Subject: flying camera carrier for our four-rope system

We rent out cable cameras for stadium sport. Four winches around the ground fly a carrier on four ropes above the pitch. We need a new carrier, 20 a year.

The ropes are 4.6 mm aramid with single-mode fibres inside. They leave roughly along the carrier's diagonals, up to 30° to either side, and between 5° below level and 40° above it. In flight each pulls 375 to 1,800 N. Our riggers must join ropes and fibres on site without opening the electronics.

It carries a 2/3-inch box camera (86 mm wide, 130 mm high, 210 mm long, two 3/8-16 screws in its base) and a B4 zoom, 248 mm long with a hood of 146 x 116 mm. With accessories that is up to 6.5 kg. The picture must stay level while the carrier accelerates at 3 m/s² and the rope attachment leans 25° any way, corrected at up to 90°/s. The operator pans without end and tilts from straight down to 80° up, both at 300°/s.

It must run for 5 hours on our V-mount packs (14.4 V, 190 Wh), which we change at the ground without tools. It works in rain. All up it may weigh 40 kg, be 650 mm wide and, with the lens level, 1.65 m high.

It flies over people. No single failed fastening may drop the carrier, the camera head or the lens, and the stop button at the control desk must cut the drives through two separate channels.

We aim at 25,000 euros each without camera, lens, ropes and batteries, with little money for tooling.

**Design reasoning**

**Loads worked out from the brief**

- Rope: 1,800 N on each attachment.
- Payload: 6.5 kg at 3 m/s² pushes sideways with 20 N.
- Energy: I budget 130 W on average, so 5 hours need 650 Wh.

**Decisions**

1. **Balance the carrier about its ropes.** The simple layout hangs the camera under the rope junction. With the tilt axis 675 mm below it, the payload alone then gives 6.5 × 3 × 0.675 = 13 N·m in every acceleration, before yoke and pan unit are added. I put the batteries above the junction and the camera below, and hang the whole in a two-axis gimbal at the balance point. Left 8 mm bottom-heavy, 30 kg gives only 30 × 3 × 0.008 = 0.7 N·m.

2. **Join top and bottom by a closed frame.** A single column beside the ropes would be lighter, but puts its weight on one side and bends. Two uprights with a bar above and below make a frame of 560 x 800 mm in 40 mm square tube with 2 mm walls. The ropes leave in front of and behind it.

3. **Let each rope steer its own arm.** Each arm hinges in a knuckle, which swivels on the hub. The rope wraps a drum by two turns and 115°, or 14.6 rad. At a friction of 0.1 the tail keeps 1,800 / e^1.46 = 420 N, which a ferrule between two screwed jaws holds. A plain clamp would have to grip the full 1,800 N. The rope leaves in line with the luff pin. The arm backs each of the pin's two bushes over 3 mm, so they see 1,800 / (8 × 6) = 38 MPa on average, against 80 MPa allowed. The rope runs 6.5 mm off the arm's middle at the drum, but the knuckle swivels into line, which leaves 1.25 mm at the luff pin. With 0.5 mm lost to a lead-in, the nearer bush then sees about 71 MPa.

4. **Make the gimbal a cross, not a ring.** A ring round the hub needs four corners and more room. Two 30 x 26 mm beams, half-lapped under the hub, carry bearings and motors on posts. The lap is the weak section: 30 kg at 12.8 m/s², half at each end, gives 192 N × 212 mm = 41 N·m, and peak roll torque adds 16. Over 25 x 13 mm that is about 80 MPa, against a yield of 276 MPa for 6061-T6; fatigue at the screw holes isn't worked out yet.

5. **Drive roll and pitch with two gearmotors each.** One larger motor per axis would sit off-centre and keep its backlash. Two of 12 N·m can be biased against each other. I estimate 8 kg·m² about the pitch axis, so 24 N·m gives 3 rad/s² and 90°/s in about 0.5 s. Speed is 5,500 / 294 = 18.7 rpm, or 112°/s, and I rate the axes at 110°/s. Each motor peaks at 16 N·m, and its coupling takes 17. The roll bearings stand 40 mm apart and must also carry the 32 N·m pitch peak: 800 N each, about 1 kN with the weight. A 6001 bearing carries about 2.4 kN at rest.

6. **Pan by belt round a hollow shaft.** A direct-drive motor would have to give the full torque and leave the centre free for the slip ring, which endless pan needs. A flat 0.65 N·m motor at 15:75 teeth gives about 3.1 N·m. With 12 kg at 0.17 m (0.35 kg·m²), 300°/s takes 0.6 s. Two 7005 bearings carry the head. Its sideways moment, about 12 kg × 3 × 0.4 m = 14 N·m, loads each with roughly 1.2 kN.

7. **Tilt by a strain wave actuator in one yoke arm.** Its 4.2 N·m would hold 6.5 kg with its centre 66 mm off the axis, or 50 mm at 12.8 m/s², and a camera slide takes out the error along the lens. The other arm has a bearing, an encoder and a hollow shaft for the camera cable. Yoke arms and bar are 40 x 30 mm tube.

8. **Power from four packs.** Two pairs in series give 28.8 V and 760 Wh, or 5.8 hours at 130 W. The drives peak at 4 × 3.4 + 2 × 5.8 = 25.2 A; with under 4 A for the 12 V supply that stays below the 30 A breaker. Each pair's plates take 15 A, so how the pairs share that peak has to be worked out. Of the two stop channels, one drops the drive contactor and the other the gate supply of every motor bridge. With both contacts in the transceiver, one fault could hold both closed. So the second sits in a stop receiver of its own under the deck, which has its own light signal and opens when that fails. Its sender comes with the carrier and is wired to a second contact of the desk's button.

9. **Catch what could fall.** A steel bond through all four drums runs through the closed frame and holds it if hub or gimbal parts. A screw above each frame clamp stops the upright after 5 mm of slip at this setting, and within 20 mm at others. Two claws reach under a rim of the pan shaft with 1 mm of play. A wire ties the lens to the camera bed.

10. **Spend on machining time, not tools.** At 20 a year and this price, injection moulds for domes up to 380 mm across can't pay. The domes are vacuum-formed ASA, and the metal parts come from plate, bar, sheet and tube, without castings.

**How the pieces are made**

- Hub, cap, knuckles and rope arms: milled 7075, as they carry the ropes.
- Beams, posts, clamps, corners, saddles, tilt housings, cradle bars and slide: milled 6061. Pocket corners keep at least the cutter's 3.5 mm radius.
- Cradle side plates: 6061 plate, laser-cut.
- Drums, pan housing and shafts: turned. Roll shaft and pitch pins are stainless 420.
- Frame and yoke tubes: 6063, sawn, drilled and powder-coated. Spigots leave 0.5 mm for tube and coat.
- Deck, tray, rack and pan plate: 5052 sheet, laser-cut, bent where needed, with pressed-in nuts.
- Domes: 5° draft, so that they leave the mould.
- Rain covers: sewn fabric.
- Three drive boards share one layout; the one for pan and tilt has a higher current limit.
- Bought: motors, actuator, bearings, couplings, encoders, belt, slip ring, breaker, converter, fibre units and connectors.

**Cables**

- The rope fibres run round spare loops behind the cross strip to sealed sockets on the uprights.
- The harness runs inside the frame tubes. A free loop on each side reaches the gimbal cross.
- Head power and video pass the slip ring, then the yoke tubes. A coil at the idler takes up the tilt.

**Assembly and service**

1. Build the rope arms in their knuckles; pin the roll shaft and the knuckles to the hub.
2. Fit bearing posts, encoder, couplings and motors, then the cross with its pitch stations.
3. Clamp on the uprights; add the top with deck, packs, boards, bowl and hood.
4. Build the bottom bar with pan unit and yoke, and screw it to the uprights.
5. Fit tilt drive, cradle, camera and covers.
6. Balance tilt with the slide, and the carrier with the frame clamps and trim weights. Move each catch screw to the first nut above its clamp.

To change packs, undo two thumb screws and lift the hood.

**Against the brief**

- Width: met, 580 mm over the clamps; the panning lens sweeps 581 mm when level.
- Height, lens level: met, 720 + 675 + 97 = 1,492 mm.
- Mass: my budget was 30 kg; the estimate is 32.7 kg, and about 35 kg at full payload. Under 40 kg, to be weighed.
- Payload 6.5 kg: camera and lens fit at your sizes. The drives carry them once slide and clamps are reset to balance; a sum must show that their travel allows it.
- Rope pull 1,800 N: not yet shown. The arms see about 80 MPa at their last hole, against a yield near 500, but fatigue there, swivel friction on the luff bushes, hub, knuckles and swivel pins are to be calculated and load-tested.
- Rope directions: met singly by the joints with the hub level, −10° to 45° and ±35°, but **missed in flight**: the desk's limit keeps the arms within 15° to either side and under 30° up, where you ask for 30° and 40°. A hub leaning 25° would need −30° to 65° of luff, so knuckles and arms must be laid out anew for that.
- Levelling 25° at 90°/s: ±30° and 110°/s, but **missed together with extreme rope angles**. The full range holds only with every arm within 15° of its diagonal and under 30° of luff. An arm swung 35° toward an upright can leave as little as 4°. No part enforces this, so the control desk has to. It must work out the arms' angles from the winches' rope lengths and the gimbal's encoders, and brake in time to stop the flight before any arm passes 15° to the side or 30° of luff. This limit still has to be programmed into the desk, and tested before release. If the flying space it leaves doesn't cover your grounds, cross and frame must be laid out anew; the model has no such layout.
- Pan: met, endless, 360°/s.
- Tilt: met as drawn, 100° down to 90° up, 360°/s. With the slide fully forward the lens hood passes the yoke bar by only about 3 mm. If tolerances and bending, not yet added up, use that, the slide's slots must end sooner.
- Five hours: not shown. 760 Wh covers the budgeted 650 Wh, but cold or aged packs hold less; their capacity and the real draw are to be tested.
- Packs without tools: met.
- Rigging without opening the electronics: met.
- Rain: to be tested. The lower dome is open below and the hood is notched round the top bar. Gimbal and tilt motors and encoders stand in the open; sealed types or covers must be chosen first.
- Single failures: a catch for carrier, head and lens; their strength is to be calculated for the jolt and tested.
- Two stop channels: met in the layout, to be tested before release. Each channel has its own sender, receiver and contact, so a fault that holds one contact closed leaves the other free to open, and either alone cuts every drive but the 12 V lens servos; whether those must stop too is still to be asked of you. Both share the fibre path, but lost light opens both. Their cores also share a plug on the main board, so the test must include a short there.
- Price: not costed; parts and labour must be priced against your 25,000 euros. Formed domes, stock material, the shared board layout and the belt drive serve it.

No axis has a brake, so without power the head holds only by balance and friction. Taking off the payload removes 6.5 × 0.675 = 4.4 kg·m from below the gimbal, where only 30 × 0.008 = 0.24 kg·m keeps the frame upright, so it tips. Before release it needs a tested service stand that holds both frame and cradle, and the carrier must sit in it from before the payload comes off until it is back on, and in assembly until it is first fitted. Until then safe payload changes are **missed**: how the stand grips frame and cradle, and stays upright with the payload off, has to be worked out, and the model doesn't have it.

design.py (build123d, millimetres) builds the pieces and their assembly, and ends with product, the parts list, where each made piece names the folder of its shop programs. Part 1 of 4:

FILE: design.py
"""Flying carrier (dolly) of a four-rope stadium camera: rope junction, levelling gimbal, battery dome, pan and tilt head."""

import math
from functools import cache
from itertools import accumulate

from build123d import *


# ---- Pose. Every other height counts from the gimbal centre.
GIMBAL_Z = 766
PAN_ANGLE, TILT_ANGLE = 24, -5
ROPE_ANGLES = [(45, 16, 10), (135, 2, 12), (225, 10, 27), (315, 15, 21)]  # place on the hub, swivel, luff
SWIVEL_RANGE, LUFF_RANGE, GIMBAL_RANGE, TILT_RANGE = (-35, 35), (-10, 45), (-30, 30), (-100, 90)
OVERRUN = 2  # the buffers of roll, pitch and tilt stand this far outside the driven range

# ---- Shop standards
LEAD, PLAY, PRESS, PUSH, CUTTER_R = 0.5, 0.1, 0.02, 0.04, 3.5  # lead-in; slip, press and push fits; least milled inside radius
EDGE = 0.2  # cut edges of pieces too long for the tumbler are broken by so much
TUBE_PLAY = 0.5  # what an extruded tube strays, with its powder coat
THIN, SHEET, THICK, PLATE = 1.21, 2.28, 3.04, 6.35
PITCH = {3: 0.5, 4: 0.7, 5: 0.8, 6: 1, 8: 1.25}
CLEAR = {3: 3.4, 4: 4.5, 5: 5.5, 6: 6.6, 8: 9}
COUNTERBORE = {3: 6, 4: 8, 5: 9.5, 6: 11}
CLINCH_HOLE, RIVET_NUT_HOLE, RIVET_NUT_L, STANDOFF_HOLE, STANDOFF_H = 5.4, 6.1, 10.5, 4.2, 10
GROMMET_HOLE, GROMMET_WALL = 18, 2
LOCATOR_D, LOCATOR_L, LOCATOR_IN = 4, 14, 10  # hardened dowels ISO 8734
STOP_D, STOP_L, BUFFER_D, BUFFER_L, TILT_BUFFER_D = 6, 10, 12, 10, 18  # stop pins with polyurethane heads

# ---- Rope junction
STEM, HUB_D, HUB_Z0, HUB_Z1, HUB_BOSS_D, HUB_CAP_T, CAP_PIN_R = 30, 72, 32, 45, 24, 5, 7.5
SWIVEL_R, SWIVEL_Z, LUFF_X = 26, 54, 22
PIN_D, PIN_L, PIN_THREAD, BUSH_D, BUSH_FLANGE = 8, 25, 11, 10, 1  # ISO 7379 shoulder screw in polymer bushes
HUB_TOP = 2 * SWIVEL_Z - HUB_Z1
KNUCKLE_H = HUB_TOP - HUB_Z1 - 2 * (BUSH_FLANGE + PLAY)
ARM_T, ARM_ROOT_R, ARM_W, ARM_HOLE_D, ARM_HOLES_X = 8, 9.5, 22, 9, (24, 37, 50, 63)
FORK_FLOOR, HEEL = 11.5, (3, 7)  # from the luff pin: the two heels that stop an arm
ROPE_D, ROPE_OUT, WRAP_R, WRAPS, WRAP_OVER, WRAP_PITCH = 4.6, 1800, 38, 2, 115, 4.8  # whole turns, and degrees more
RING = (92, WRAP_R)  # the rope leaves in line with the luff pin
RING_D, RING_BORE, DRUM_BORE, DRUM_W, DRUM_RIM, DRUM_SPIGOT, DRUM_SCREW_R = 84, 56, 52, 20, 2.5, 3, 32
JAW_AT, JAW_L, JAW_W, JAW_T, JAW_SCREWS = (-44, -40), 24, 24, 9, (14, 15)
# Each rope's tail is potted in a ferrule. Its collar bears on the jaws, which stay apart and so grip its shank
FERRULE_D, FERRULE_COLLAR, JAW_GAP = 7.938, (12, 8), 0.8

# ---- Gimbal
SHAFT_D, SHAFT_END_D, SHAFT_FLAT, FLAT_L, DOWEL_D, DOWEL_L, DOWELS_APART = 12, 10, 4.2, 18, 5, 28, 15
DOWEL_SLOT = (6, DOWEL_D + PRESS)  # the second dowel lies in a slot along the roll shaft, so the first alone sets the shaft's place
SMALL_BEARING = (12, 28, 8)  # 6001-2RS
POST_T, POST_R, POST_FOOT, POST_SCREW_X, POST_SHOULDER_D = 14, 22, -32, 8, 24
BEAM_W, BEAM_Z0, BEAM_Z1, BEAM_WALL, BEAM_FLOOR, BEAM_SINK, SHORT_BEAM_L = 30, -56, -30, 4, 5, 8, 260
ROLL_POST_S, PITCH_POST_S = 16, 224  # from the centre to each bearing's open face
ROLL_SPAN, PITCH_SPAN = 45, 26  # from that face to the coupling
COUPLING_D, COUPLING_L, COUPLING_GRIP, COUPLING_SCREWS = 38, 44, 20, (10, 35)
MOTOR_POST_S, MOTOR_POST_W, MOTOR_FACE = COUPLING_L + 2, 40, 8
GEARMOTOR_W, GEARMOTOR_L, GEARMOTOR_PILOT, GEARMOTOR_SCREW_R = 32, 90, 18, 13
ENCODER_T, ENCODER_SCREW_X, ROTOR_SCREW_L, ROTOR_SCREW_Z, ROTOR_SCREW_TURN = 10, 18, 5, 5.5, -45
PIN_FLANGE_D, PIN_FLANGE_T, PIN_COLLAR_D, PIN_SCREW_R = 38, 4, 16, 13.5
CLAMP_H, CLAMP_WAIST, CLAMP_EARS, CLAMP_BAND, CLAMP_BACK, CLAMP_CAP_T, CLAMP_GAP, CLAMP_SCREWS = 80, 50, 68, 16, 14, 10, 1.5, (54, 64)
LAP_SCREW, LAP_SINK, SPLITTER, SPLITTER_X, SPLITTER_SCREWS = 8, 5.5, (68, 26, 20), 92, 56
LOOM_D, CLIP_X, CLIP_REACH, CLIP_TURN = 9, 203, 18, 40
ROLL_STOP_L, PITCH_STOP_R, STOP_PLAY, POCKET_X = 40, 40, 1, 54
LAMP_D, LAMP_H, LAMP_STUD = 70, 36, 10
BEAM_MID = (BEAM_Z0 + BEAM_Z1) / 2

# ---- Frame
TUBE, WALL, TUBE_R = 40, 2, 2
UPRIGHT_X, TOP_Z, BOTTOM_Z = 260, 455, -305
FRAME_CORNER = dict(width=TUBE, screws=(28, 60), thread=5, way=18, bend=30)
SPIGOT_OVER, WAY_DEPTH = 9, 9
BAR_HOLE, BAR_GROMMET_X, BAR_GROMMET_HOLE, UPRIGHT_GROMMET_Z = 32, 110, 22, -150
CATCH_ZS, CATCH_SCREW_Z, CATCH_NUT_HOLE, CATCH_NUT_L = (-10, 10, 30, 50, 70, 90), 50, 9.1, 14  # a screw in the first nut over each clamp carries the frame if that slips
FIBRE_SOCKET, FIBRE_MOUTH, FIBRE_PORTS, PIGTAIL_HOLE, FIBRE_LOOP_X, FIBRE_LOOP_H = (26, 64, 5), (14, 16), 20, 10, (45, 170), 60  # behind the strip
STRIP_Z, STRIP_H, STRIP_LEG, STRIP_SCREWS = 288, 80, 36, 50
SCALE_Z0, SCALE_L, SCALE_W, SCALE_T, TICK_STEP, TICK_W, TICK_DEPTH = -150, 320, 12, 0.61, 5, 0.15, 0.3
SADDLE, SADDLE_SLOT, SADDLE_FLOOR, SADDLE_BOLTS, SADDLE_PIN_X = (80, 76), 8, 10, (60, 56), 30
SEAL = (30, 40, 7)

# ---- Domes: rim radius, height of the shoulder, height of the crown, shoulder radius, wall.
DRAFT, NOTCH_W, NOTCH_H, BOWL_GAP = 5, 41, 42, 0.5
HOOD, BOWL, LOWER_DOME = (190, 253, 285, 32, 2.2), (174, 58, 104, 42, 2), (180, 113, 145, 36, 2.2)
HOOD_SCREW_Z, BOWL_SCREW_Z, DOME_SCREW_Z, TAB_W, TAB_OVER = 496, 412, -266, 20, 10
SEAM_Z, DOME_Z = TOP_Z - TUBE / 2, BOTTOM_Z - TUBE / 2

# ---- Under the hood
DECK_Z, DECK_R, PORT_X, PORT_Y, DECK_VENT_D, DECK_VENTS = TOP_Z + TUBE / 2, 165, 134, 62, 56, (104, 180)
BREAKER, BREAKER_AT, BREAKER_HOLE, FINGER_HOLE = (18, 42, 36), (110, 64), 12.2, 32  # its toggle is worked through the bowl
TRAY_DROP, TRAY_R, TRAY_HOLE, TRAY_SPACERS = 75, 158, 64, (280, 64)
TRAY_Z = DECK_Z - TRAY_DROP - SHEET
RACK_L, RACK_H, RACK_Y, RACK_FLANGE, RACK_SCREW_X, RACK_KEY_HOLE = 216, 200, 45, 30, 80, 9
PACK, PACK_X, PACK_UP, V_PLATE, V_SCREWS = (97, 146, 58), 65, 120, (88, 140, 14), (70, 110)
V_SINK, V_BUTTON, TRIM_D, TRIM_COUNT = 7, (10, 22, 8), 90, 2
MAIN_BOARD, MAIN_BOARD_AT, DRIVE_BOARD, DRIVE_BOARDS_AT = (170, 80), (0, 83), (100, 76), [(-54, -78), (54, -78)]
BOARD_T, BOARD_INSET, BOARD_HOLE, BOARD_SPAN, PLUG_H = 1.6, 4.5, 3.2, 120, 5
MAIN_PLUGS = {"pitch": (-50, -40), "link": (-18, -40), "converter": (18, -40), "roll": (50, -40), "lamp": (69, -40), "head": (-85, -8), "coil": (85, 12),
              "front packs": (-62, 31), "rear packs": (-32, 31), "breaker": (18, 31), "contactor": (44, 31), "brake": (68, 31)}
DRIVE_PLUGS = {"motor A": (-26, 38), "bus": (0, 38), "motor B": (26, 38), "encoder A": (-50, -14), "encoder B": (50, -14)}
# Molex Micro-Fit 3.0 right-angle headers: which way each faces, and its pins in a row. Each kind has its own number, so no plug fits another kind
BUS_PINS = 7
MAIN_SOCKETS = {"pitch": (180, BUS_PINS), "converter": (180, 4), "link": (180, 6), "roll": (180, BUS_PINS), "head": (90, BUS_PINS)}
DRIVE_SOCKETS = {"motor A": (0, 5), "bus": (0, BUS_PINS), "motor B": (0, 5)}
MICRO_FIT_PITCH, PEG_D, PEG_BACK, PEG_IN, OUTWARD = 3, 3, 4.58, 2.14, {0: (0, 1), 90: (-1, 0), 180: (0, -1), 270: (1, 0)}
UNITS = {"Fibre transceiver": ((0, 74), (120, 60, 24)), "Converter": ((-48, -74), (80, 50, 22)), "Multiplexer": ((48, -74), (80, 50, 14))}
DECK_UNITS = {"Contactor": ((0, 62), (70, 32, 36)), "Brake resistor": ((0, 136), (70, 30, 16)), "Stop receiver": ((0, -62), (70, 32, 24))}
UNIT_SCREWS = 60

# ---- Pan unit
PAN_PLATE_Z = BOTTOM_Z + TUBE / 2
PAN_DECK = PAN_PLATE_Z + THICK
PAN_PLATE_W, PAN_PLATE_Y, PAN_ARM_W, PAN_ARM_X, PAN_BOARD_AT = 148, (-128, 142), 50, 150, (0, -90)
BIG_BEARING = (25, 47, 12)  # 7005 pair for pan, 6005-2RS for the tilt idler
PAN_FLANGE_D, PAN_FLANGE_T, PAN_BODY_D, PAN_BODY_H, PAN_SPIGOT_D, PAN_LIP_D, PAN_CAP_R = 96, 10, 66, 30, 54, 41, 28.5
NECK_D, NECK_T, NECK_SPIGOT_D, NECK_SCREWS, PAN_BORE, SLIP_BORE, SLIP_DEPTH = 58, 10, 20, (40, 22), 14, 17, 54
# Two claws on the saddle reach under a rim of the shaft, and catch the head if its nut or shaft lets go
RIM_D, RIM_T, CLAW_W, CLAW_T, CLAW_LIP, CLAW_GAP, CLAW_SCREWS = 70, 4, 40, 5, 10, 1, 24
NUT_T, NUT_PITCH, NUT_RELIEF, ENCODER_SEAT_D = 9, 1.5, (22.6, 3), 22  # KMK 5, M25 x 1.5
CAP_GAP = 0.3  # the outer rings stand this far out of the housing, so that the cap bears on them
KEY_W, KEY_L, KEY_DEPTH, KEY_UP = 4, 12, 2.2, 10  # DIN 6885
BELT_PITCH, BELT_W, BELT_T, BELT_LINE, PAN_TEETH, MOTOR_TEETH, PAN_MOTOR_Y = 5, 9, 1.6, 0.57, 75, 15, 101.3  # HTD 450-5M-9
TOOTH_GAP, TOOTH_DEPTH = 3.2, 2.2
PULLEY_HUB_D, PULLEY_HUB_H, PULLEY_W, PULLEY_HOLE_D, PULLEY_HOLE_R = 34, 7, 12, 24, 37
MOTOR_RISE, MOTOR_SPACERS, MOTOR_SCREW_R, MOTOR_SLIDE, BRIDGE_RISE, BRIDGE_SPACERS, SLIP_SCREW_R = 30, (104, 60), 20, 6, 70, (128, 64), 16
PAN_SEAT_TOP = PAN_DECK + PAN_BODY_H
PAN_SEAT_Z = PAN_SEAT_TOP - 2 * BIG_BEARING[2]
PULLEY_TOP = PAN_SEAT_TOP + PULLEY_HUB_H + PULLEY_W
BRIDGE_Z = PAN_DECK + BRIDGE_RISE

# ---- Yoke
YOKE_Z, YOKE_X, YOKE_W, TILT_Z, YOKE_GROMMET_Z = -370, 212, 30, -675, -555
YOKE_CORNER = dict(width=YOKE_W, screws=(22, 48), thread=4, way=11, bend=22)
NUT_PLATE = (56, 35)
TILT_BLOCK, TILT_BLOCK_UP, TILT_BLOCK_R, TILT_SPIGOT, TILT_SPIGOT_SCREWS, TILT_FACE_SCREWS = 60, 36, 8, 42, (10, 32), 48
TILT_NOSE_D, IDLER_SEAT, TILT_SPIGOT_BORE = 42, 14, 18
YOKE_TOP = YOKE_Z + YOKE_W / 2

# ---- Cradle; y runs along the lens, from the tilt axis
CHEEK_GAP, CHEEK_HUB_R, CHEEK_PILOT, CHEEK_SCREW_R, CHEEK_ARM_H, CHEEK_POST_W, CHEEK_HOLES_Y = 4, 24, 22, 15.5, 36, 24, (-40, -62, -84)
CHEEK_X = YOKE_X - YOKE_W / 2 - CHEEK_GAP
CAGE_L, CAGE_Y, CAGE_TOP = 2 * (CHEEK_X - PLATE), -120, 96
TOP_RAIL, RAIL_HOLE_D, RAIL_HOLE_STEP, RAIL_HOLES, RAIL_SCREWS = (12, 20), 10, 24, 14, 10
BED, BED_SCREWS, BED_WINDOW_W = (40, 16), 24, 22
CAMERA, CAMERA_BASE, LENS_MOUNT_Y, CAMERA_SCREWS_Y = (86, 210, 130), -70, 20, (-55, -25)
SLIDE_W, SLIDE_Y, SLIDE_SLOT_X, SLIDE_SCREWS, SLIDE_TRAVEL = 118, (-150, 0), 51, 22, (-30, 12)
CAMERA_SCREW_BORE, CAMERA_SCREW_SINK, LANYARD_X, LANYARD_EYE_L, STOP_NOTCH_R = 17, 3.2, -69, 17, 12
BED_Z, BED_Y = CAMERA_BASE - PLATE, CAGE_Y + BED[0] / 2
BOX, BOX_X, BOX_SCREWS, BOX_SOCKET, BOX_LEADS = (64, 90, 104), 146, 44, (130, -62), [(124, -10), (124, 20)]
COIL_X, COIL_R, COIL_PITCH = 150, 22, 8  # the camera cable's service coil, which takes up the tilt
IDLER_FLANGE_D, IDLER_FLANGE_T, IDLER_SHOULDER_D, IDLER_BORE, IDLER_WAY = 41, 5, 31, 17, 15  # the way passes the camera cable's 13 mm plug
LENS_RINGS = {"iris": (76, 30, 42), "zoom": (82, 52, 88), "focus": (94, 108, 168)}  # diameter, from and to along the lens
LENS_L, LENS_HOOD = 248, (146, 116, 50)
COVER_T, COVER_SCREWS_X, COVER_MIDDLE, STRAP = 2, (-144, 0, 144), 30, (20, 1.5)
CREASE, FILM_POINTS, FILM_FULLNESS = 7, 40, 8
# Their rows: y, from and to in x at the top, the same at the bottom, from and to in z, and how deep the cloth is creased there
COVER_ROWS = [(CAGE_Y - COVER_T, -184, 176, -70, 150, -82, 78, 0), (-128, -178, 174, -70, 150, -82, 78, 0.3),
              (-141, -160, 166, -68, 142, -80, 76, 0.8), (-156, -130, 154, -66, 132, -80, 74, 1),
              (-176, -104, 140, -66, 118, -80, 72, 1), (-198, -78, 122, -58, 104, -78, 70, 0.6), (-222, -60, 102, -48, 90, -73, 64, 1),
              (-236, -50, 90, -30, 82, -42, 56, 0.3), (-244, -38, 80, -10, 72, -20, 46, 0)]
SLEEVE_ROWS = [(y, x0, x1, x0, x1, z0, z1, creased) for y, x0, x1, z0, z1, creased in [
    (CAGE_Y + BED[0], -80, 96, -86, 66, 0.5), (-40, -79, 95, -84, 65, 1), (-4, -78, 94, -83, 64, 1), (29, -76, 93, -75, 62, 1), (62, -74, 92, -66, 60, 1),
    (98, -72, 90, -60, 58, 1), (131, -70, 88, -56, 56, 1), (167, -68, 86, -54, 54, 0.8), (194, -66, 74, -52, 52, 0.8)]]


# ================================================================ Features

UP, DOWN, CUT = (0, 0, 1), (0, 0, -1), Mode.SUBTRACT
BELOW, ABOVE = (Align.CENTER, Align.CENTER, Align.MAX), (Align.CENTER, Align.CENTER, Align.MIN)
SIDES, FLIP, CENTRE = (-1, 1), Rot(0, 180, 0), [(0, 0)]


def aim(point, z, x=None):
    """A place at point whose z axis runs along z."""
    return Location(Plane(origin=point, x_dir=x, z_dir=z))


def level(point, z):
    """A place whose z axis is level and whose y axis points up."""
    return aim(point, z, Vector(UP).cross(Vector(z)))


def grid(across, along, at=(0, 0)):
    return [(at[0] + i * across / 2, at[1] + j * along / 2) for i in (SIDES if across else [0]) for j in (SIDES if along else [0])]


def ring(radius, count, start=0, at=(0, 0)):
    turns = [math.radians(start + 360 * k / count) for k in range(count)]
    return [(at[0] + radius * math.cos(a), at[1] + radius * math.sin(a)) for a in turns]


def on(z, spots):
    return [Pos(x, y, z) for x, y in spots]


def under(z, spots):
    return [Pos(x, y, z) * FLIP for x, y in spots]


def rod(d, z0, z1, mode=Mode.ADD):
    with Locations((0, 0, z0)):
        Cylinder(d / 2, z1 - z0, align=ABOVE, mode=mode)


def slab(across, along, z0, z1, at=(0, 0), r=0, mode=Mode.ADD):
    with BuildSketch(Plane.XY.offset(z0)) as outline:
        with Locations(at):
            RectangleRounded(across, along, r) if r else Rectangle(across, along)
    extrude(outline.sketch, z1 - z0, mode=mode)


def bore(places, d, depth, lead=0):
    """Holes that run down the z axis of each place."""
    with Locations(*places):
        Cylinder(d / 2, depth, align=BELOW, mode=CUT)
        if lead:
            Cone(d / 2, d / 2 + lead, lead, align=BELOW, mode=CUT)


def tapped(places, size, depth):
    """Blind threads, with the core hole three pitches deeper."""
    bore(places, size, depth)
    bore(places, round(size - PITCH[size], 1), depth + 3 * PITCH[size])


def counterbored(places, size, sink, depth):
    bore(places, CLEAR[size], depth)
    bore(places, COUNTERBORE[size], sink)


def lead_in(part, *rims, size=LEAD):
    """Chamfers the round edges given as (diameter, z)."""
    circles = part.edges().filter_by(GeomType.CIRCLE)
    chamfer([e for e in circles for d, z in rims if abs(2 * e.radius - d) < 0.01 and (e.arc_center - Vector(0, 0, z)).length < 0.01], size)


def near(sketch, *spots):
    return [sketch.vertices().sort_by_distance((x, y, 0))[0] for x, y in spots]


def flange(root, width, angle, leg, t):
    """A leg bent up at radius t from the place root: on the sheet's underside, x pointing off the sheet."""
    a = math.radians(angle)
    arc = lambda r, b: Vector(r * math.sin(b), 2 * t - r * math.cos(b))
    out = Vector(math.cos(a), math.sin(a)) * leg
    with BuildSketch(Plane(root * Rot(90, 0, 0))) as section:
        with BuildLine():
            ThreePointArc(arc(2 * t, 0), arc(2 * t, a / 2), arc(2 * t, a))
            Polyline(arc(2 * t, a), arc(2 * t, a) + out, arc(t, a) + out, arc(t, a))
            ThreePointArc(arc(t, a), arc(t, a / 2), arc(t, 0))
            Line(arc(t, 0), arc(2 * t, 0))
        make_face()
    extrude(section.sketch, width / 2, both=True)


def dome_wall(dome, height, outside=True):
    """Radius of a dome at that height from its rim."""
    return dome[0] - height * math.tan(math.radians(DRAFT)) - (0 if outside else dome[4] / math.cos(math.radians(DRAFT)))


def dome_tab(dome, from_rim, rise, t, angle):
    """A tab that touches the inside of a dome, rise above its sheet's underside: root radius, leg, bend angle, and its screw's place."""
    a = math.radians(angle)
    radius = math.sqrt(dome_wall(dome, from_rim, False) ** 2 - (TAB_W / 2) ** 2)
    to_hole = (rise - 2 * t * (1 - math.cos(a))) / math.sin(a)
    root = radius - 2 * t * math.sin(a) - to_hole * math.cos(a)
    return root, to_hole + TAB_OVER, angle, aim((radius, 0, rise), (math.sin(a), 0, -math.cos(a)))


def dome_tabs(tab, t, turns):
    root, leg, angle, screw = tab
    for turn in turns:
        flange(Rot(0, 0, turn) * Pos(root, 0, 0), TAB_W, angle, leg, t)
        bore([Rot(0, 0, turn) * screw], CLINCH_HOLE, t)


def dome_screws(dome, tab, lift, turns):
    """Places on a dome's outer wall, in line with its tabs; lift is the height of their sheet."""
    radius = tab[3].position.X
    gap = (math.hypot(radius, TAB_W / 2) - radius) * math.cos(math.radians(DRAFT))
    return [Pos(0, 0, lift) * Rot(0, 0, turn) * tab[3] * Pos(0, 0, gap + dome[4]) for turn in turns]


FORE_AFT, LEFT_RIGHT = (-90, 90), (180, 0)
HOOD_TAB = dome_tab(HOOD, HOOD_SCREW_Z - SEAM_Z, HOOD_SCREW_Z - DECK_Z, THICK, 90 + DRAFT)
BOWL_TAB = dome_tab(BOWL, SEAM_Z - BOWL_SCREW_Z, BOWL_SCREW_Z - TRAY_Z, SHEET, 90 - DRAFT)
DOME_TAB = dome_tab(LOWER_DOME, DOME_SCREW_Z - DOME_Z, DOME_SCREW_Z - PAN_PLATE_Z, THICK, 90 + DRAFT)


def board_holes(size, at=(0, 0)):
    across, along = (side - 2 * BOARD_INSET for side in size)
    return grid(across, along, at) + (grid(0, along, at) if across > BOARD_SPAN else [])


def pulley_radius(teeth):
    return teeth * BELT_PITCH / (2 * math.pi) - BELT_LINE


# ================================================================ Rope junction

SWIVELS = ring(SWIVEL_R, len(ROPE_ANGLES), ROPE_ANGLES[0][0])
NOSE_X, FORK_W = LUFF_X + KNUCKLE_H / 2 + 1, ARM_T + 2 * (BUSH_FLANGE + PLAY)
DRUM_SCREWS, DRUM_PINS = ring(DRUM_SCREW_R, 6), ring(DRUM_SCREW_R, 2, 30)
CAP_PINS, DOWELS = ring(CAP_PIN_R, 2), grid(0, DOWELS_APART)
HORN = Pos(*RING) * Rot(0, 0, -WRAP_OVER) * Pos(*JAW_AT)


def make_hub():
    with BuildPart() as hub:
        slab(STEM, STEM, -STEM / 2, HUB_Z0, r=CUTTER_R)
        rod(HUB_D, HUB_Z0, HUB_Z1)
        rod(HUB_BOSS_D, HUB_Z1, HUB_TOP)
        bore(on(HUB_Z1, SWIVELS), 6, HUB_Z1 - HUB_Z0)
        bore(on(HUB_Z1, SWIVELS), PIN_D, PIN_L - HUB_CAP_T - (HUB_TOP - HUB_Z1), LEAD)
        bore(on(HUB_TOP, CAP_PINS), LOCATOR_D - PRESS, LOCATOR_IN + 2, LEAD)
        tapped(on(HUB_TOP, CENTRE), 6, 14)
        bore([level((0, -STEM / 2, 0), (0, -1, 0))], SHAFT_D + 0.02, STEM, LEAD)
        bore(under(-STEM / 2, DOWELS), DOWEL_D - PRESS, STEM + 2, LEAD)
    return hub.part


def make_hub_cap():
    with BuildPart() as cap:
        rod(HUB_D, 0, HUB_CAP_T)
        bore(on(HUB_CAP_T, SWIVELS), PIN_D, HUB_CAP_T, LEAD)
        bore(on(HUB_CAP_T, CENTRE), CLEAR[6], HUB_CAP_T)
        bore(on(HUB_CAP_T, CAP_PINS), LOCATOR_D + PRESS, HUB_CAP_T)
        lead_in(cap, (HUB_D, HUB_CAP_T))
    return cap.part


def make_knuckle():
    with BuildPart() as knuckle:
        with BuildSketch(Plane.XY.offset(-KNUCKLE_H / 2)) as plan:
            Circle(PIN_L / 2)
            Rectangle(NOSE_X, PIN_L, align=(Align.MIN, Align.CENTER))
            chamfer(plan.vertices().group_by(Axis.X)[-1], 2 * LEAD)
        extrude(amount=KNUCKLE_H)
        slab(2 * FORK_FLOOR, FORK_W, -KNUCKLE_H / 2, KNUCKLE_H / 2, at=(LUFF_X, 0), mode=CUT)
        bore(on(KNUCKLE_H / 2, CENTRE), BUSH_D, KNUCKLE_H)
        lead_in(knuckle, *[(BUSH_D, s * KNUCKLE_H / 2) for s in SIDES])
        bore([level((LUFF_X, -PIN_L / 2, 0), (0, -1, 0))], PIN_D, PIN_L, LEAD)
    return knuckle.part


def make_rope_arm():
    with BuildPart() as arm:
        with BuildSketch(Plane.XY.offset(-ARM_T / 2)) as outline:
            Circle(ARM_ROOT_R)
            for s, luff in zip(SIDES, LUFF_RANGE):
                heel = [(0, 0), (-ARM_ROOT_R, 0), (-FORK_FLOOR, s * HEEL[0]), (-FORK_FLOOR, s * HEEL[1]), (0, s * ARM_ROOT_R)]
                with Locations(Rot(0, 0, -luff)):
                    Polygon(*heel[::-s], align=None)
            Polygon((0, -ARM_ROOT_R), (ARM_HOLES_X[0], -ARM_W / 2), (ARM_HOLES_X[-1], -ARM_W / 2), (RING[0] + 8, RING[1] - RING_D / 2), RING,
                    (ARM_HOLES_X[-1], ARM_W / 2), (ARM_HOLES_X[0], ARM_W / 2), (0, ARM_ROOT_R), align=None)
            with Locations(RING):
                Circle(RING_D / 2)
            with Locations(HORN * Pos(-JAW_L / 2, 0)):
                Polygon((0, JAW_W / 2), (0, -JAW_W / 2), (JAW_L, -JAW_W / 2), (JAW_L / 2 - JAW_AT[0], 0), (JAW_L / 2 - JAW_AT[0], JAW_W / 2), align=None)
            offset(amount=ARM_T)
            offset(amount=-ARM_T)
        extrude(amount=ARM_T)
        bore(on(ARM_T / 2, CENTRE), BUSH_D, ARM_T, LEAD)
        bore(on(ARM_T / 2, [RING]), RING_BORE, ARM_T, LEAD)
        bore(on(ARM_T / 2, [(x, 0) for x in ARM_HOLES_X]), ARM_HOLE_D, ARM_T)
        bore([Pos(*RING) * p for p in on(ARM_T / 2, DRUM_SCREWS)], CLEAR[3], ARM_T)
        bore([Pos(*RING) * p for p in on(ARM_T / 2, DRUM_PINS)], LOCATOR_D - PRESS, ARM_T, LEAD)
        bore([HORN * p for p in on(ARM_T / 2, grid(*JAW_SCREWS))], 4, ARM_T)
    return arm.part


def make_rope_drum():
    with BuildPart() as drum:
        rod(RING_BORE - PLAY, -DRUM_SPIGOT, 0)
        rod(2 * WRAP_R - ROPE_D - 2 * PLAY, 0, DRUM_W - DRUM_RIM)
        rod(RING_D, DRUM_W - DRUM_RIM, DRUM_W)
        rod(DRUM_BORE, -DRUM_SPIGOT, DRUM_W, CUT)
        lead_in(drum, (RING_BORE - PLAY, -DRUM_SPIGOT), (RING_D, DRUM_W), (RING_D, DRUM_W - DRUM_RIM), (DRUM_BORE, DRUM_W))
        tapped(under(0, DRUM_SCREWS), 3, 8)
        bore(under(0, DRUM_PINS), LOCATOR_D + PRESS, LOCATOR_L - ARM_T + 2)
    return drum.part


def make_rope_jaw():
    with BuildPart() as jaw:
        slab(JAW_L, JAW_W, -JAW_T, 0, r=2)
        with Locations((0, 0, JAW_GAP / 2)):
            Cylinder(FERRULE_D / 2, JAW_L, rotation=(0, 90, 0), mode=CUT)
        bore(on(0, grid(*JAW_SCREWS)), CLEAR[4], JAW_T)
    return jaw.part


# ================================================================ Gimbal

POST_FEET = [aim((s * POST_SCREW_X, POST_FOOT, POST_T / 2), (0, -1, 0)) for s in SIDES]
GEARMOTOR_SCREWS, PIN_SCREWS = ring(GEARMOTOR_SCREW_R, 4, 45), ring(PIN_SCREW_R, 4, 45)
LAP_SCREWS = [(s * LAP_SCREW, s * LAP_SCREW) for s in SIDES]
ROLL_END, PITCH_END = ROLL_POST_S + ROLL_SPAN + COUPLING_GRIP, PITCH_SPAN + COUPLING_GRIP
SEAT_L = POST_T + ENCODER_T + 1
ROLL_SEAT = ROLL_POST_S + SEAT_L
ROLL_POSTS = (ROLL_POST_S + POST_T / 2, ROLL_POST_S + ROLL_SPAN + MOTOR_POST_S + POST_T / 2)
PITCH_POSTS = (PITCH_POST_S - PITCH_SPAN - MOTOR_POST_S - POST_T / 2, PITCH_POST_S - POST_T / 2)
PIN_COLLAR = UPRIGHT_X - TUBE / 2 - CLAMP_BACK - PITCH_POST_S


def make_roll_shaft():
    in_hole, in_slot = (aim((0, SHAFT_D / 2, z), (0, 1, 0), UP) for _, z in DOWELS)
    with BuildPart() as shaft:
        rod(SHAFT_END_D, -ROLL_END, ROLL_END)
        rod(SHAFT_D, -ROLL_SEAT, ROLL_SEAT)
        lead_in(shaft, *[(d, s * z) for d, z in ((SHAFT_END_D, ROLL_END), (SHAFT_D, ROLL_SEAT)) for s in SIDES])
        slab(SHAFT_D, 2, ROLL_END - FLAT_L, ROLL_END, at=(0, SHAFT_FLAT + 1), mode=CUT)
        slab(SHAFT_D, 2, -ROLL_END, FLAT_L - ROLL_END, at=(0, SHAFT_FLAT + 1), mode=CUT)
        bore([in_hole], DOWEL_D, SHAFT_D)
        with BuildSketch(Plane(in_slot)):
            SlotOverall(*DOWEL_SLOT)
        extrude(amount=-SHAFT_D, mode=CUT)
    return shaft.part


def make_pitch_pin():
    back = -PIN_COLLAR - PIN_FLANGE_T
    with BuildPart() as pin:
        rod(PIN_FLANGE_D - PLAY / 2, back, -PIN_COLLAR)
        rod(PIN_COLLAR_D, -PIN_COLLAR, 0)
        rod(SHAFT_D, 0, SEAT_L)
        rod(SHAFT_END_D, SEAT_L, PITCH_END)
        lead_in(pin, (SHAFT_END_D, PITCH_END), (SHAFT_D, SEAT_L), (PIN_FLANGE_D - PLAY / 2, back))
        slab(SHAFT_D, 2, PITCH_END - FLAT_L, PITCH_END, at=(0, SHAFT_FLAT + 1), mode=CUT)
        with Locations(*on(-PIN_COLLAR, PIN_SCREWS)):
            CounterSinkHole(CLEAR[4] / 2, 4.5, PIN_FLANGE_T, counter_sink_angle=90)
    return pin.part


def make_bearing_post():
    _, seat, width = SMALL_BEARING
    waist = ring(POST_R, 1, -13)[0]
    with BuildPart() as post:
        with BuildSketch():
            Circle(POST_R)
            Polygon((-waist[0], waist[1]), (-BEAM_W / 2, POST_FOOT), (BEAM_W / 2, POST_FOOT), waist, align=None)
        extrude(amount=POST_T)
        bore(under(0, CENTRE), seat - PRESS, width, LEAD)
        bore(under(0, CENTRE), POST_SHOULDER_D, POST_T)
        bore(on(POST_T, grid(2 * ENCODER_SCREW_X, 0)), 3, POST_T)
        tapped(POST_FEET, 5, 10.5)
    return post.part


def make_motor_post():
    half = MOTOR_POST_W / 2
    with BuildPart() as post:
        with BuildSketch() as outline:
            Polygon((-half, half), (-half, -half), (-BEAM_W / 2, POST_FOOT), (BEAM_W / 2, POST_FOOT), (half, -half), (half, half), align=None)
            fillet(outline.vertices().group_by(Axis.Y)[-1], CUTTER_R)
        extrude(amount=POST_T)
        slab(GEARMOTOR_W + 2 * PLAY, GEARMOTOR_W + 2 * PLAY, MOTOR_FACE, POST_T, r=CUTTER_R, mode=CUT)
        bore(on(MOTOR_FACE, CENTRE), GEARMOTOR_PILOT, MOTOR_FACE, LEAD)
        counterbored(under(0, GEARMOTOR_SCREWS), 3, 3, MOTOR_FACE)
        tapped(POST_FEET, 5, 10.5)
    return post.part


def post_screws(posts):
    return [(s * x, t * POST_SCREW_X) for x in posts for s in SIDES for t in SIDES]


def beam(length, posts, pockets):
    """A beam along x with a locating slot for each post and drained pockets between them."""
    slab(length, BEAM_W, BEAM_Z0, BEAM_Z1)
    for s in SIDES:
        for x in posts:
            slab(POST_T + PLAY, BEAM_W, POST_FOOT, BEAM_Z1, at=(s * x, 0), mode=CUT)
        for x0, x1 in pockets:
            slab(x1 - x0, BEAM_W - 2 * BEAM_WALL, BEAM_Z0 + BEAM_FLOOR, BEAM_Z1, at=(s * (x0 + x1) / 2, 0), r=2 * CUTTER_R, mode=CUT)
            bore(under(BEAM_Z0, [(s * (x0 + x1) / 2, 0)]), CLEAR[4], BEAM_FLOOR)
    counterbored(under(BEAM_Z0, post_screws(posts)), 5, BEAM_SINK, BEAM_Z1 - BEAM_Z0)


CLIP_SCREWS = [level((s * CLIP_X, -BEAM_W / 2, BEAM_MID), (0, -1, 0)) for s in SIDES]
SPLITTERS = [level((s * SPLITTER_X, -BEAM_W / 2, BEAM_MID), (0, -1, 0)) for s in SIDES]
GIMBAL_STOP = GIMBAL_RANGE[1] + OVERRUN
ROLL_STOP_X, _, ROLL_STOP_TOP = (Rot(0, GIMBAL_STOP, 0) * Pos(HUB_D / 2, 0, HUB_Z0)).position  # where the hub's rim comes down
ROLL_STOPS, PITCH_STOPS = grid(2 * ROLL_STOP_X, 0), [aim((s * PITCH_POST_S, 0, -PITCH_STOP_R), (s, 0, 0)) for s in SIDES]


def make_long_beam():
    inner, outer = PITCH_POSTS
    with BuildPart() as part:
        beam(2 * PITCH_POST_S, PITCH_POSTS, [(POCKET_X, inner - POST_T), (inner + POST_T, outer - 1.5 * POST_T)])
        slab(BEAM_W + PLAY, BEAM_W, BEAM_Z0, BEAM_MID, mode=CUT)
        bore(on(BEAM_Z1, LAP_SCREWS), 5, BEAM_Z1 - BEAM_MID)
        tapped(CLIP_SCREWS, 5, 10)
        tapped(on(BEAM_Z1, ROLL_STOPS), 6, 16)
        bore(PITCH_STOPS, STOP_D - PRESS, STOP_L + 2, LEAD)
        bore([p * q for p in SPLITTERS for q in on(0, grid(SPLITTER_SCREWS, 0))], 3, BEAM_WALL)
    return part.part


def make_short_beam():
    inner, outer = ROLL_POSTS
    with BuildPart() as part:
        beam(SHORT_BEAM_L, ROLL_POSTS, [(inner + POST_T, outer - POST_T)])
        slab(2 * inner, BEAM_W, POST_FOOT, BEAM_Z1, mode=CUT)
        slab(BEAM_W + PLAY, BEAM_W, BEAM_MID, BEAM_Z1, mode=CUT)
        counterbored(under(BEAM_Z0, [(y, -x) for x, y in LAP_SCREWS]), 5, LAP_SINK, BEAM_MID - BEAM_Z0)
        bore(under(BEAM_Z0, CENTRE), 6, BEAM_MID - BEAM_Z0)
    return part.part


def clamp_outline(z):
    with BuildSketch(Plane.XY.offset(z)) as outline:
        RectangleRounded(CLAMP_EARS, CLAMP_H, 2)
        with Locations(*grid(CLAMP_WAIST + CLAMP_EARS, 0)):
            RectangleRounded(CLAMP_EARS, CLAMP_H - 2 * CLAMP_BAND, 2 * CUTTER_R, mode=CUT)
    return outline.sketch


def make_clamp_block():
    """The beam's stop pin runs in the arc under the pitch pin's seat."""
    back, lip, swing = -TUBE / 2 - CLAMP_BACK, TUBE / 2 - CLAMP_GAP, GIMBAL_STOP - math.degrees(STOP_PLAY / PITCH_STOP_R)
    with BuildPart() as block:
        extrude(clamp_outline(back), lip - back)
        slab(TUBE + TUBE_PLAY, CLAMP_H, -TUBE / 2, lip, mode=CUT)
        tapped(on(lip, grid(*CLAMP_SCREWS)), 5, 16)
        with BuildSketch(Plane.XY.offset(back)):
            with BuildLine(mode=Mode.PRIVATE) as path:
                CenterArc((0, 0), PITCH_STOP_R, -90 - swing, 2 * swing)
            SlotArc(path.edge(), BUFFER_D + 2 * STOP_PLAY)
        extrude(amount=BUFFER_L - PIN_COLLAR + STOP_PLAY, mode=CUT)
        bore(under(back, CENTRE), PIN_FLANGE_D, PIN_FLANGE_T, LEAD)
        bore(under(back, PIN_SCREWS), 4, CLAMP_BACK)
    return block.part


def make_clamp_cap():
    with BuildPart() as cap:
        extrude(clamp_outline(0), CLAMP_CAP_T)
        slab(SCALE_W + 2, CLAMP_H, 0, 1, mode=CUT)
        counterbored(on(CLAMP_CAP_T, grid(*CLAMP_SCREWS)), 5, CLAMP_CAP_T / 2, CLAMP_CAP_T)
    return cap.part


# ================================================================ Frame

CORNER_H = (TUBE - TUBE_PLAY) / 2 - WALL  # the screws draw each half of a corner against its own wall
UPRIGHT_L, BAR_L, UPRIGHT_MID = TOP_Z - BOTTOM_Z - TUBE, 2 * UPRIGHT_X - TUBE, (TOP_Z + BOTTOM_Z) / 2


def tube(width, length):
    """Box section along z, width in x."""
    slab(width, TUBE, -length / 2, length / 2, r=TUBE_R)
    slab(width - 2 * WALL, TUBE - 2 * WALL, -length / 2, length / 2, mode=CUT)


def corner_holes(corner, length, ends=SIDES):
    heights = [end * (length / 2 + corner["width"] / 2 - s) for end in ends for s in corner["screws"]]
    bore([aim((0, TUBE / 2, z), (0, 1, 0)) for z in heights], CLEAR[corner["thread"]], TUBE)


def wall_holes(x, heights, d):
    bore([aim((x, 0, z), (x, 0, 0)) for z in heights], d, WALL)


def make_upright():
    with BuildPart() as upright:
        tube(TUBE, UPRIGHT_L)
        corner_holes(FRAME_CORNER, UPRIGHT_L)
        wall_holes(-TUBE / 2, [UPRIGHT_GROMMET_Z - UPRIGHT_MID], GROMMET_HOLE)
        wall_holes(-TUBE / 2, [z - UPRIGHT_MID for z in CATCH_ZS], CATCH_NUT_HOLE)
        wall_holes(-TUBE / 2, [STRIP_Z - UPRIGHT_MID], PIGTAIL_HOLE)
        for side in SIDES:
            wall_holes(side * TUBE / 2, [STRIP_Z + s * STRIP_SCREWS / 2 - UPRIGHT_MID for s in SIDES], RIVET_NUT_HOLE)
    return upright.part


def make_crossbar():
    with BuildPart() as bar:
        tube(TUBE, BAR_L)
        corner_holes(FRAME_CORNER, BAR_L)
        wall_holes(TUBE / 2, [s * BAR_GROMMET_X for s in SIDES], BAR_GROMMET_HOLE)
        for s in SIDES:
            wall_holes(s * TUBE / 2, [0], BAR_HOLE)
            wall_holes(s * TUBE / 2, [SADDLE_PIN_X], LOCATOR_D + 2 * PLAY)
    return bar.part


def corner_spots(corner):
    return [spot for s in corner["screws"] for spot in ((s, 0), (0, s))]


def corner_half(width, screws, thread, way, bend):
    """Half of a chamfered corner: a spigot for each tube, a face plate that stops them, and half of the cable way."""
    side, high, end = (width - TUBE_PLAY) / 2 - WALL, CORNER_H, screws[-1] + SPIGOT_OVER
    with BuildPart() as half:
        with BuildSketch() as outline:
            Polygon((-side, end), (-side, side), (side, -side), (end, -side), (end, side), (side, side), (side, end), align=None)
            chamfer(near(outline, (-side, end), (side, end), (end, side), (end, -side)), 2 * LEAD)
            with Locations(ring(CUTTER_R - PLAY, 1, 45, (side, side))):
                Circle(CUTTER_R, mode=CUT)
        extrude(amount=high)
        with BuildSketch(Plane.XY.offset(high)):
            Polygon((-side, width / 2), (-side, side), (side, -side), (width / 2, -side), (width / 2, width / 2), align=None)
        extrude(amount=WALL)
        with BuildSketch():
            with BuildLine():
                FilletPolyline((end, 0), (0, 0), (0, end), radius=bend)
            trace(line_width=way)
        extrude(amount=WAY_DEPTH, mode=CUT)
        bore(on(high, corner_spots(dict(screws=screws))), thread, high)
    return half.part


def make_frame_corner():
    return corner_half(**FRAME_CORNER)


STRIP_ROOT = UPRIGHT_X + TUBE / 2 - THIN
STRIP_HOLES = [aim((s * (STRIP_ROOT + 2 * THIN), t * STRIP_SCREWS / 2, THIN + TUBE / 2), (s, 0, 0)) for s in SIDES for t in SIDES]


def make_cross_strip():
    with BuildPart() as strip:
        slab(2 * STRIP_ROOT, STRIP_H, 0, THIN)
        for turn in LEFT_RIGHT:
            flange(Rot(0, 0, turn) * Pos(STRIP_ROOT, 0, 0), STRIP_H, 90, STRIP_LEG, THIN)
        bore(STRIP_HOLES, CLEAR[4], THIN)
    return strip.part


TICKS = [(y, 3 if y % 10 else 5 if y % 50 else 8) for y in range(TICK_STEP, SCALE_L, TICK_STEP)]


def make_scale_strip():
    with BuildPart() as strip:
        slab(SCALE_W, SCALE_L, 0, SCALE_T, at=(0, SCALE_L / 2))
        with BuildSketch(Plane.XY.offset(SCALE_T)):
            for y, length in TICKS:
                with Locations((0, y)):
                    Rectangle(length, TICK_W)
        extrude(amount=-TICK_DEPTH, mode=CUT)
    return strip.part


CLAW_SEATS = [level((s * SADDLE[0] / 2, 0, -SADDLE_FLOOR / 2), (s, 0, 0)) for s in SIDES]


def make_saddle():
    with BuildPart() as saddle:
        slab(*SADDLE, -SADDLE_FLOOR, SADDLE_SLOT, r=10)
        slab(SADDLE[0], TUBE + TUBE_PLAY, 0, SADDLE_SLOT, mode=CUT)
        bore(on(0, CENTRE), BAR_HOLE, SADDLE_FLOOR)
        bore(under(-SADDLE_FLOOR, CENTRE), SEAL[1], SEAL[2], LEAD)
        bore(on(SADDLE_SLOT, grid(*SADDLE_BOLTS)), 6, SADDLE_SLOT + SADDLE_FLOOR)
        bore(on(0, [(SADDLE_PIN_X, 0)]), LOCATOR_D - PRESS, SADDLE_FLOOR, LEAD)
        tapped([seat * p for seat in CLAW_SEATS for p in on(0, grid(CLAW_SCREWS, 0))], 5, 12)
    return saddle.part


def make_clamp_plate():
    """Backs the deck, so that the bolts squeeze the top bar between deck and saddle."""
    with BuildPart() as plate:
        slab(*SADDLE, 0, PLATE, r=10)
        bore(on(PLATE, grid(*SADDLE_BOLTS)), CLEAR[6], PLATE)
    return plate.part


# ================================================================ Domes

def crown_radius(dome):
    _, shoulder, crown, _, _ = dome
    return (dome_wall(dome, shoulder) ** 2 + (crown - shoulder) ** 2) / (2 * (crown - shoulder))


def on_crown(dome, x, y):
    """A place on a dome's crown, square to it."""
    sphere = crown_radius(dome)
    rise = math.sqrt(sphere**2 - x**2 - y**2)
    return aim((x, y, dome[2] - sphere + rise), (x, y, rise))


def dome_body(dome, inside=False, skirt=0):
    """A drafted wall, a round shoulder and a spherical crown, from the rim at z = 0; or the room inside them."""
    rim, shoulder, crown, blend, wall = dome
    edge, sphere = dome_wall(dome, shoulder), crown_radius(dome)
    less = wall if inside else 0
    with BuildPart() as body:
        with BuildSketch(Plane.XZ) as section:
            Polygon((0, -skirt), (dome_wall(dome, -skirt, not inside), -skirt), (dome_wall(dome, crown, not inside), crown), (0, crown), align=None)
            with Locations((0, crown - sphere)):
                Circle(sphere - less, mode=Mode.INTERSECT)
            fillet(near(section, (edge, shoulder)), blend - less)
        revolve(axis=Axis.Z)
    return body.part


def dome_shell(dome, screws, notched):
    add(dome_body(dome))
    add(dome_body(dome, inside=True, skirt=1), mode=CUT)
    bore([p * Pos(0, 0, 1) for p in screws], CLEAR[4], dome[4] + 2)
    if notched:
        with BuildSketch(Plane.YZ) as notch:
            RectangleRounded(NOTCH_W, 2 * NOTCH_H, CUTTER_R)
        extrude(notch.sketch, dome[0], both=True, mode=CUT)


HOOD_HOLES = dome_screws(HOOD, HOOD_TAB, DECK_Z - SEAM_Z, FORE_AFT)
BOWL_HOLES = [FLIP * p for p in dome_screws(BOWL, BOWL_TAB, TRAY_Z - SEAM_Z, FORE_AFT)]
DOME_HOLES = dome_screws(LOWER_DOME, DOME_TAB, PAN_PLATE_Z - DOME_Z, LEFT_RIGHT)


def make_hood():
    with BuildPart() as hood:
        dome_shell(HOOD, HOOD_HOLES, notched=True)
    return hood.part


def make_bowl():
    with BuildPart() as bowl:
        dome_shell(BOWL, BOWL_HOLES, notched=False)
        split(bisect_by=Plane.XY.offset(BOWL_GAP))
        bore(on(BOWL[2], CENTRE), GROMMET_HOLE, 2 * BOWL[4])  # drain
        bore([on_crown(BOWL, -BREAKER_AT[0], BREAKER_AT[1])], FINGER_HOLE, 2 * BOWL[4])
    return bowl.part


def make_lower_dome():
    with BuildPart() as dome:
        dome_shell(LOWER_DOME, DOME_HOLES, notched=True)
    return dome.part


# ================================================================ Battery rack and electronics

TRAY_STANDOFFS = [*board_holes(MAIN_BOARD, MAIN_BOARD_AT), *[spot for at in DRIVE_BOARDS_AT for spot in board_holes(DRIVE_BOARD, at)]]
UNIT_HOLES, DECK_UNIT_HOLES = ([spot for at, _ in units.values() for spot in grid(UNIT_SCREWS, 0, at)] for units in (UNITS, DECK_UNITS))
RACK_ROOT, RACK_REACH = RACK_H / 2 - 2 * SHEET, RACK_Y - SADDLE_BOLTS[1] / 2
PACKS, DECK_PORTS = grid(2 * PACK_X, 0, (0, PACK_UP - RACK_H / 2)), grid(2 * PORT_X, 0, (0, PORT_Y))
PLATE_NUTS = [spot for at in PACKS for spot in grid(*V_SCREWS, at)]


def tabbed_disc(radius, root, t):
    with BuildSketch() as blank:
        Circle(radius)
        Rectangle(TAB_W, 2 * root)
    extrude(blank.sketch, t)


def make_deck():
    with BuildPart() as deck:
        tabbed_disc(DECK_R, HOOD_TAB[0], THICK)
        dome_tabs(HOOD_TAB, THICK, FORE_AFT)
        bore(on(THICK, grid(*SADDLE_BOLTS)), CLEAR[6], THICK)
        bore(on(THICK, DECK_PORTS), GROMMET_HOLE, THICK)
        bore(on(THICK, grid(*DECK_VENTS)), DECK_VENT_D, THICK)
        bore(on(THICK, grid(*TRAY_SPACERS)), CLEAR[4], THICK)
        bore(on(THICK, DECK_UNIT_HOLES), CLEAR[3], THICK)
    return deck.part


def make_tray():
    with BuildPart() as tray:
        tabbed_disc(TRAY_R, BOWL_TAB[0], SHEET)
        dome_tabs(BOWL_TAB, SHEET, FORE_AFT)
        bore(on(SHEET, CENTRE), TRAY_HOLE, SHEET)
        bore(on(SHEET, grid(*TRAY_SPACERS)), CLEAR[4], SHEET)
        bore(on(SHEET, TRAY_STANDOFFS), STANDOFF_HOLE, SHEET)
        bore(on(SHEET, UNIT_HOLES), CLEAR[3], SHEET)
        bore(on(SHEET, [BREAKER_AT]), BREAKER_HOLE, SHEET)
    return tray.part


def make_rack_wall():
    edge = lambda s, across: [aim((x, s * RACK_H / 2, RACK_REACH), (0, s, 0)) for x, _ in grid(across, 0)]
    with BuildPart() as wall:
        slab(RACK_L, 2 * RACK_ROOT, 0, SHEET)
        for turn in FORE_AFT:
            flange(Rot(0, 0, turn) * Pos(RACK_ROOT, 0, 0), RACK_L, 90, RACK_FLANGE - 2 * SHEET, SHEET)
        bore(on(SHEET, PLATE_NUTS), CLINCH_HOLE, SHEET)
        bore(on(SHEET, PACKS), DECK_VENT_D, SHEET)
        bore(edge(-1, SADDLE_BOLTS[0]), CLEAR[6], SHEET)
        bore(edge(1, SADDLE_BOLTS[0]), RACK_KEY_HOLE, SHEET)
        bore(edge(1, 2 * RACK_SCREW_X), CLINCH_HOLE, SHEET)
    return wall.part


RACK_TOP_SCREWS = grid(2 * RACK_SCREW_X, SADDLE_BOLTS[1])


def make_rack_top():
    with BuildPart() as top:
        slab(RACK_L, 2 * (RACK_Y - SHEET), 0, THICK, r=6)
        bore(on(THICK, RACK_TOP_SCREWS), CLEAR[4], THICK)
        bore(on(THICK, CENTRE), CLEAR[8], THICK)
    return top.part


def make_trim_weight():
    with BuildPart() as weight:
        rod(TRIM_D, 0, PLATE)
        bore(on(PLATE, CENTRE), CLEAR[8], PLATE)
    return weight.part


def bare_board(size, plugs, sockets):
    with BuildPart() as board:
        slab(*size, 0, BOARD_T)
        bore(on(BOARD_T, board_holes(size)), BOARD_HOLE, BOARD_T)
        for name, (facing, pins) in sockets.items():
            (x, y), (out_x, out_y), half = plugs[name], OUTWARD[facing], MICRO_FIT_PITCH * (pins - 1) / 2 - PEG_IN
            bore(on(BOARD_T, [(x - out_x * PEG_BACK + s * out_y * half, y - out_y * PEG_BACK + s * out_x * half) for s in (-1, 1)]), PEG_D, BOARD_T)
    return board.part


def make_main_board():
    return bare_board(MAIN_BOARD, MAIN_PLUGS, MAIN_SOCKETS)


def make_drive_board():
    return bare_board(DRIVE_BOARD, DRIVE_PLUGS, DRIVE_SOCKETS)


def make_head_board():
    """A drive board with the higher current limit of pan and tilt."""
    return make_drive_board()

# ================================================================ Pan unit

PAN_MOTOR_AT = (0, PAN_MOTOR_Y)
PAN_SPACERS = [*grid(*MOTOR_SPACERS, PAN_MOTOR_AT), *grid(*BRIDGE_SPACERS)]
CAP_SCREWS, PAN_MOTOR_SCREWS, SLIP_SCREWS = ring(PAN_CAP_R, 4), ring(MOTOR_SCREW_R, 3, 90), ring(SLIP_SCREW_R, 3, 30)
FACE_SCREWS = grid(TILT_FACE_SCREWS, TILT_FACE_SCREWS)
THREAD_TOP, PAN_SHAFT_TOP, KEY_Z = PULLEY_TOP + NUT_T + 1, BRIDGE_Z - LEAD, PAN_SEAT_TOP + KEY_UP
KEYWAY_TO = BIG_BEARING[0] / 2 - KEY_DEPTH + KEY_W + 2 * PLAY


def make_pan_plate():
    y0, y1 = PAN_PLATE_Y
    with BuildPart() as plate:
        slab(PAN_PLATE_W, y1 - y0, 0, THICK, at=(0, (y0 + y1) / 2), r=16)
        slab(2 * PAN_ARM_X, PAN_ARM_W, 0, THICK, r=10)
        slab(2 * DOME_TAB[0], TAB_W, 0, THICK)
        dome_tabs(DOME_TAB, THICK, LEFT_RIGHT)
        bore(on(THICK, CENTRE), PAN_SPIGOT_D + 2 * PLAY, THICK)
        bore(on(THICK, [PAN_MOTOR_AT]), DECK_VENT_D, THICK)
        bore(on(THICK, grid(2 * BAR_GROMMET_X, 0)), BAR_GROMMET_HOLE + 8, THICK)
        bore(on(THICK, grid(*SADDLE_BOLTS)), CLEAR[6], THICK)
        bore(on(THICK, PAN_SPACERS), CLEAR[4], THICK)
        bore(on(THICK, board_holes(DRIVE_BOARD, PAN_BOARD_AT)), STANDOFF_HOLE, THICK)
    return plate.part


def make_pan_housing():
    _, seat, width = BIG_BEARING
    foot, top = LEAD - THICK, PAN_BODY_H - CAP_GAP
    with BuildPart() as housing:
        rod(PAN_SPIGOT_D, foot, 0)
        rod(PAN_FLANGE_D, 0, PAN_FLANGE_T)
        rod(PAN_BODY_D, PAN_FLANGE_T, top)
        rod(PAN_LIP_D, foot, top, CUT)
        bore(on(top, CENTRE), seat, 2 * width - CAP_GAP, LEAD)
        lead_in(housing, (PAN_SPIGOT_D, foot), (PAN_FLANGE_D, PAN_FLANGE_T), (PAN_BODY_D, top))
        bore(on(PAN_FLANGE_T, grid(*SADDLE_BOLTS)), CLEAR[6], PAN_FLANGE_T)
        tapped(on(top, CAP_SCREWS), 4, 9)
    return housing.part


def make_bearing_cap():
    with BuildPart() as cap:
        rod(PAN_BODY_D + 4, 0, THICK)
        bore(on(THICK, CENTRE), PAN_LIP_D, THICK)
        bore(on(THICK, CAP_SCREWS), CLEAR[4], THICK)
    return cap.part


def make_pan_shaft():
    seat, neck_top, spigot = BIG_BEARING[0], YOKE_TOP + NECK_T, NECK_SPIGOT_D - PLAY
    with BuildPart() as shaft:
        rod(spigot, YOKE_TOP - WALL + LEAD, YOKE_TOP)
        rod(NECK_D, YOKE_TOP, neck_top)
        rod(RIM_D, neck_top - RIM_T, neck_top)
        rod(SEAL[0], neck_top, PAN_SEAT_Z)
        rod(seat, PAN_SEAT_Z, PULLEY_TOP - NUT_RELIEF[1])
        rod(NUT_RELIEF[0], PULLEY_TOP - NUT_RELIEF[1], PULLEY_TOP)
        rod(seat, PULLEY_TOP, THREAD_TOP)
        rod(ENCODER_SEAT_D, THREAD_TOP, PAN_SHAFT_TOP)
        rod(PAN_BORE, YOKE_TOP - WALL, PAN_SHAFT_TOP, CUT)
        bore(on(PAN_SHAFT_TOP, CENTRE), SLIP_BORE, SLIP_DEPTH, LEAD)
        lead_in(shaft, (spigot, YOKE_TOP - WALL + LEAD), (NECK_D, YOKE_TOP), (RIM_D, neck_top - RIM_T), (RIM_D, neck_top),
                (SEAL[0], PAN_SEAT_Z), (ENCODER_SEAT_D, PAN_SHAFT_TOP))
        lead_in(shaft, (seat, THREAD_TOP), size=2 * LEAD)
        bore(on(neck_top, grid(*NECK_SCREWS)), CLEAR[5], NECK_T)
        with BuildSketch(Plane.YZ.offset(seat / 2 - KEY_DEPTH)):
            with Locations((0, KEY_Z)):
                SlotOverall(KEY_L, KEY_W, rotation=90)
        extrude(amount=KEY_DEPTH, mode=CUT)
    return shaft.part


def make_claw():
    seat_z = BOTTOM_Z - TUBE / 2 - SADDLE_FLOOR / 2
    top, foot, lip = SADDLE_FLOOR / 2 - LEAD, YOKE_TOP + CLAW_GAP - seat_z, NECK_T - RIM_T - 2 * CLAW_GAP
    with BuildPart() as claw:
        slab(CLAW_W, top - foot, 0, CLAW_T, at=(0, (top + foot) / 2))
        slab(CLAW_W, lip, -CLAW_LIP, 0, at=(0, foot + lip / 2))
        bore(on(CLAW_T, grid(CLAW_SCREWS, 0)), CLEAR[5], CLAW_T)
    return claw.part


def toothed(teeth, z):
    """The outline of an HTD 5M pulley."""
    radius = pulley_radius(teeth)
    with BuildSketch(Plane.XY.offset(z)) as outline:
        Circle(radius)
        with PolarLocations(radius - TOOTH_DEPTH + TOOTH_GAP, teeth):
            SlotOverall(2 * TOOTH_GAP, TOOTH_GAP, mode=CUT)
    return outline.sketch


def make_pan_pulley():
    seat, top = BIG_BEARING[0] + 0.03, PULLEY_HUB_H + PULLEY_W
    with BuildPart() as pulley:
        rod(PULLEY_HUB_D, 0, PULLEY_HUB_H)
        lead_in(pulley, (PULLEY_HUB_D, 0), size=3 * LEAD)
        extrude(toothed(PAN_TEETH, PULLEY_HUB_H), PULLEY_W)
        bore(under(0, CENTRE), seat, top, LEAD)
        slab(KEYWAY_TO, KEY_W, 0, top, at=(KEYWAY_TO / 2, 0), mode=CUT)
        bore(on(top, ring(PULLEY_HOLE_R, 6, 30)), PULLEY_HOLE_D, PULLEY_W)
    return pulley.part


def make_motor_plate():
    with BuildPart() as plate:
        with BuildSketch():
            RectangleRounded(MOTOR_SPACERS[0] + 16, MOTOR_SPACERS[1] + 20, 8)
            Circle(12, mode=CUT)
            with Locations(*grid(*MOTOR_SPACERS)):
                SlotCenterToCenter(MOTOR_SLIDE, CLEAR[4], rotation=90, mode=CUT)
        extrude(amount=THICK)
        bore(on(THICK, PAN_MOTOR_SCREWS), CLEAR[5], THICK)
    return plate.part


def make_bridge():
    with BuildPart() as bridge:
        slab(BRIDGE_SPACERS[0] + 16, BRIDGE_SPACERS[1] + 16, 0, THICK, r=8)
        bore(on(THICK, CENTRE), SLIP_BORE, THICK)
        bore(on(THICK, grid(2 * (TILT_FACE_SCREWS + 1), 0)), 30, THICK)
        bore(on(THICK, grid(*BRIDGE_SPACERS)), CLEAR[4], THICK)
        bore(on(THICK, FACE_SCREWS), CLINCH_HOLE, THICK)
        bore(on(THICK, SLIP_SCREWS), 3, THICK)
    return bridge.part
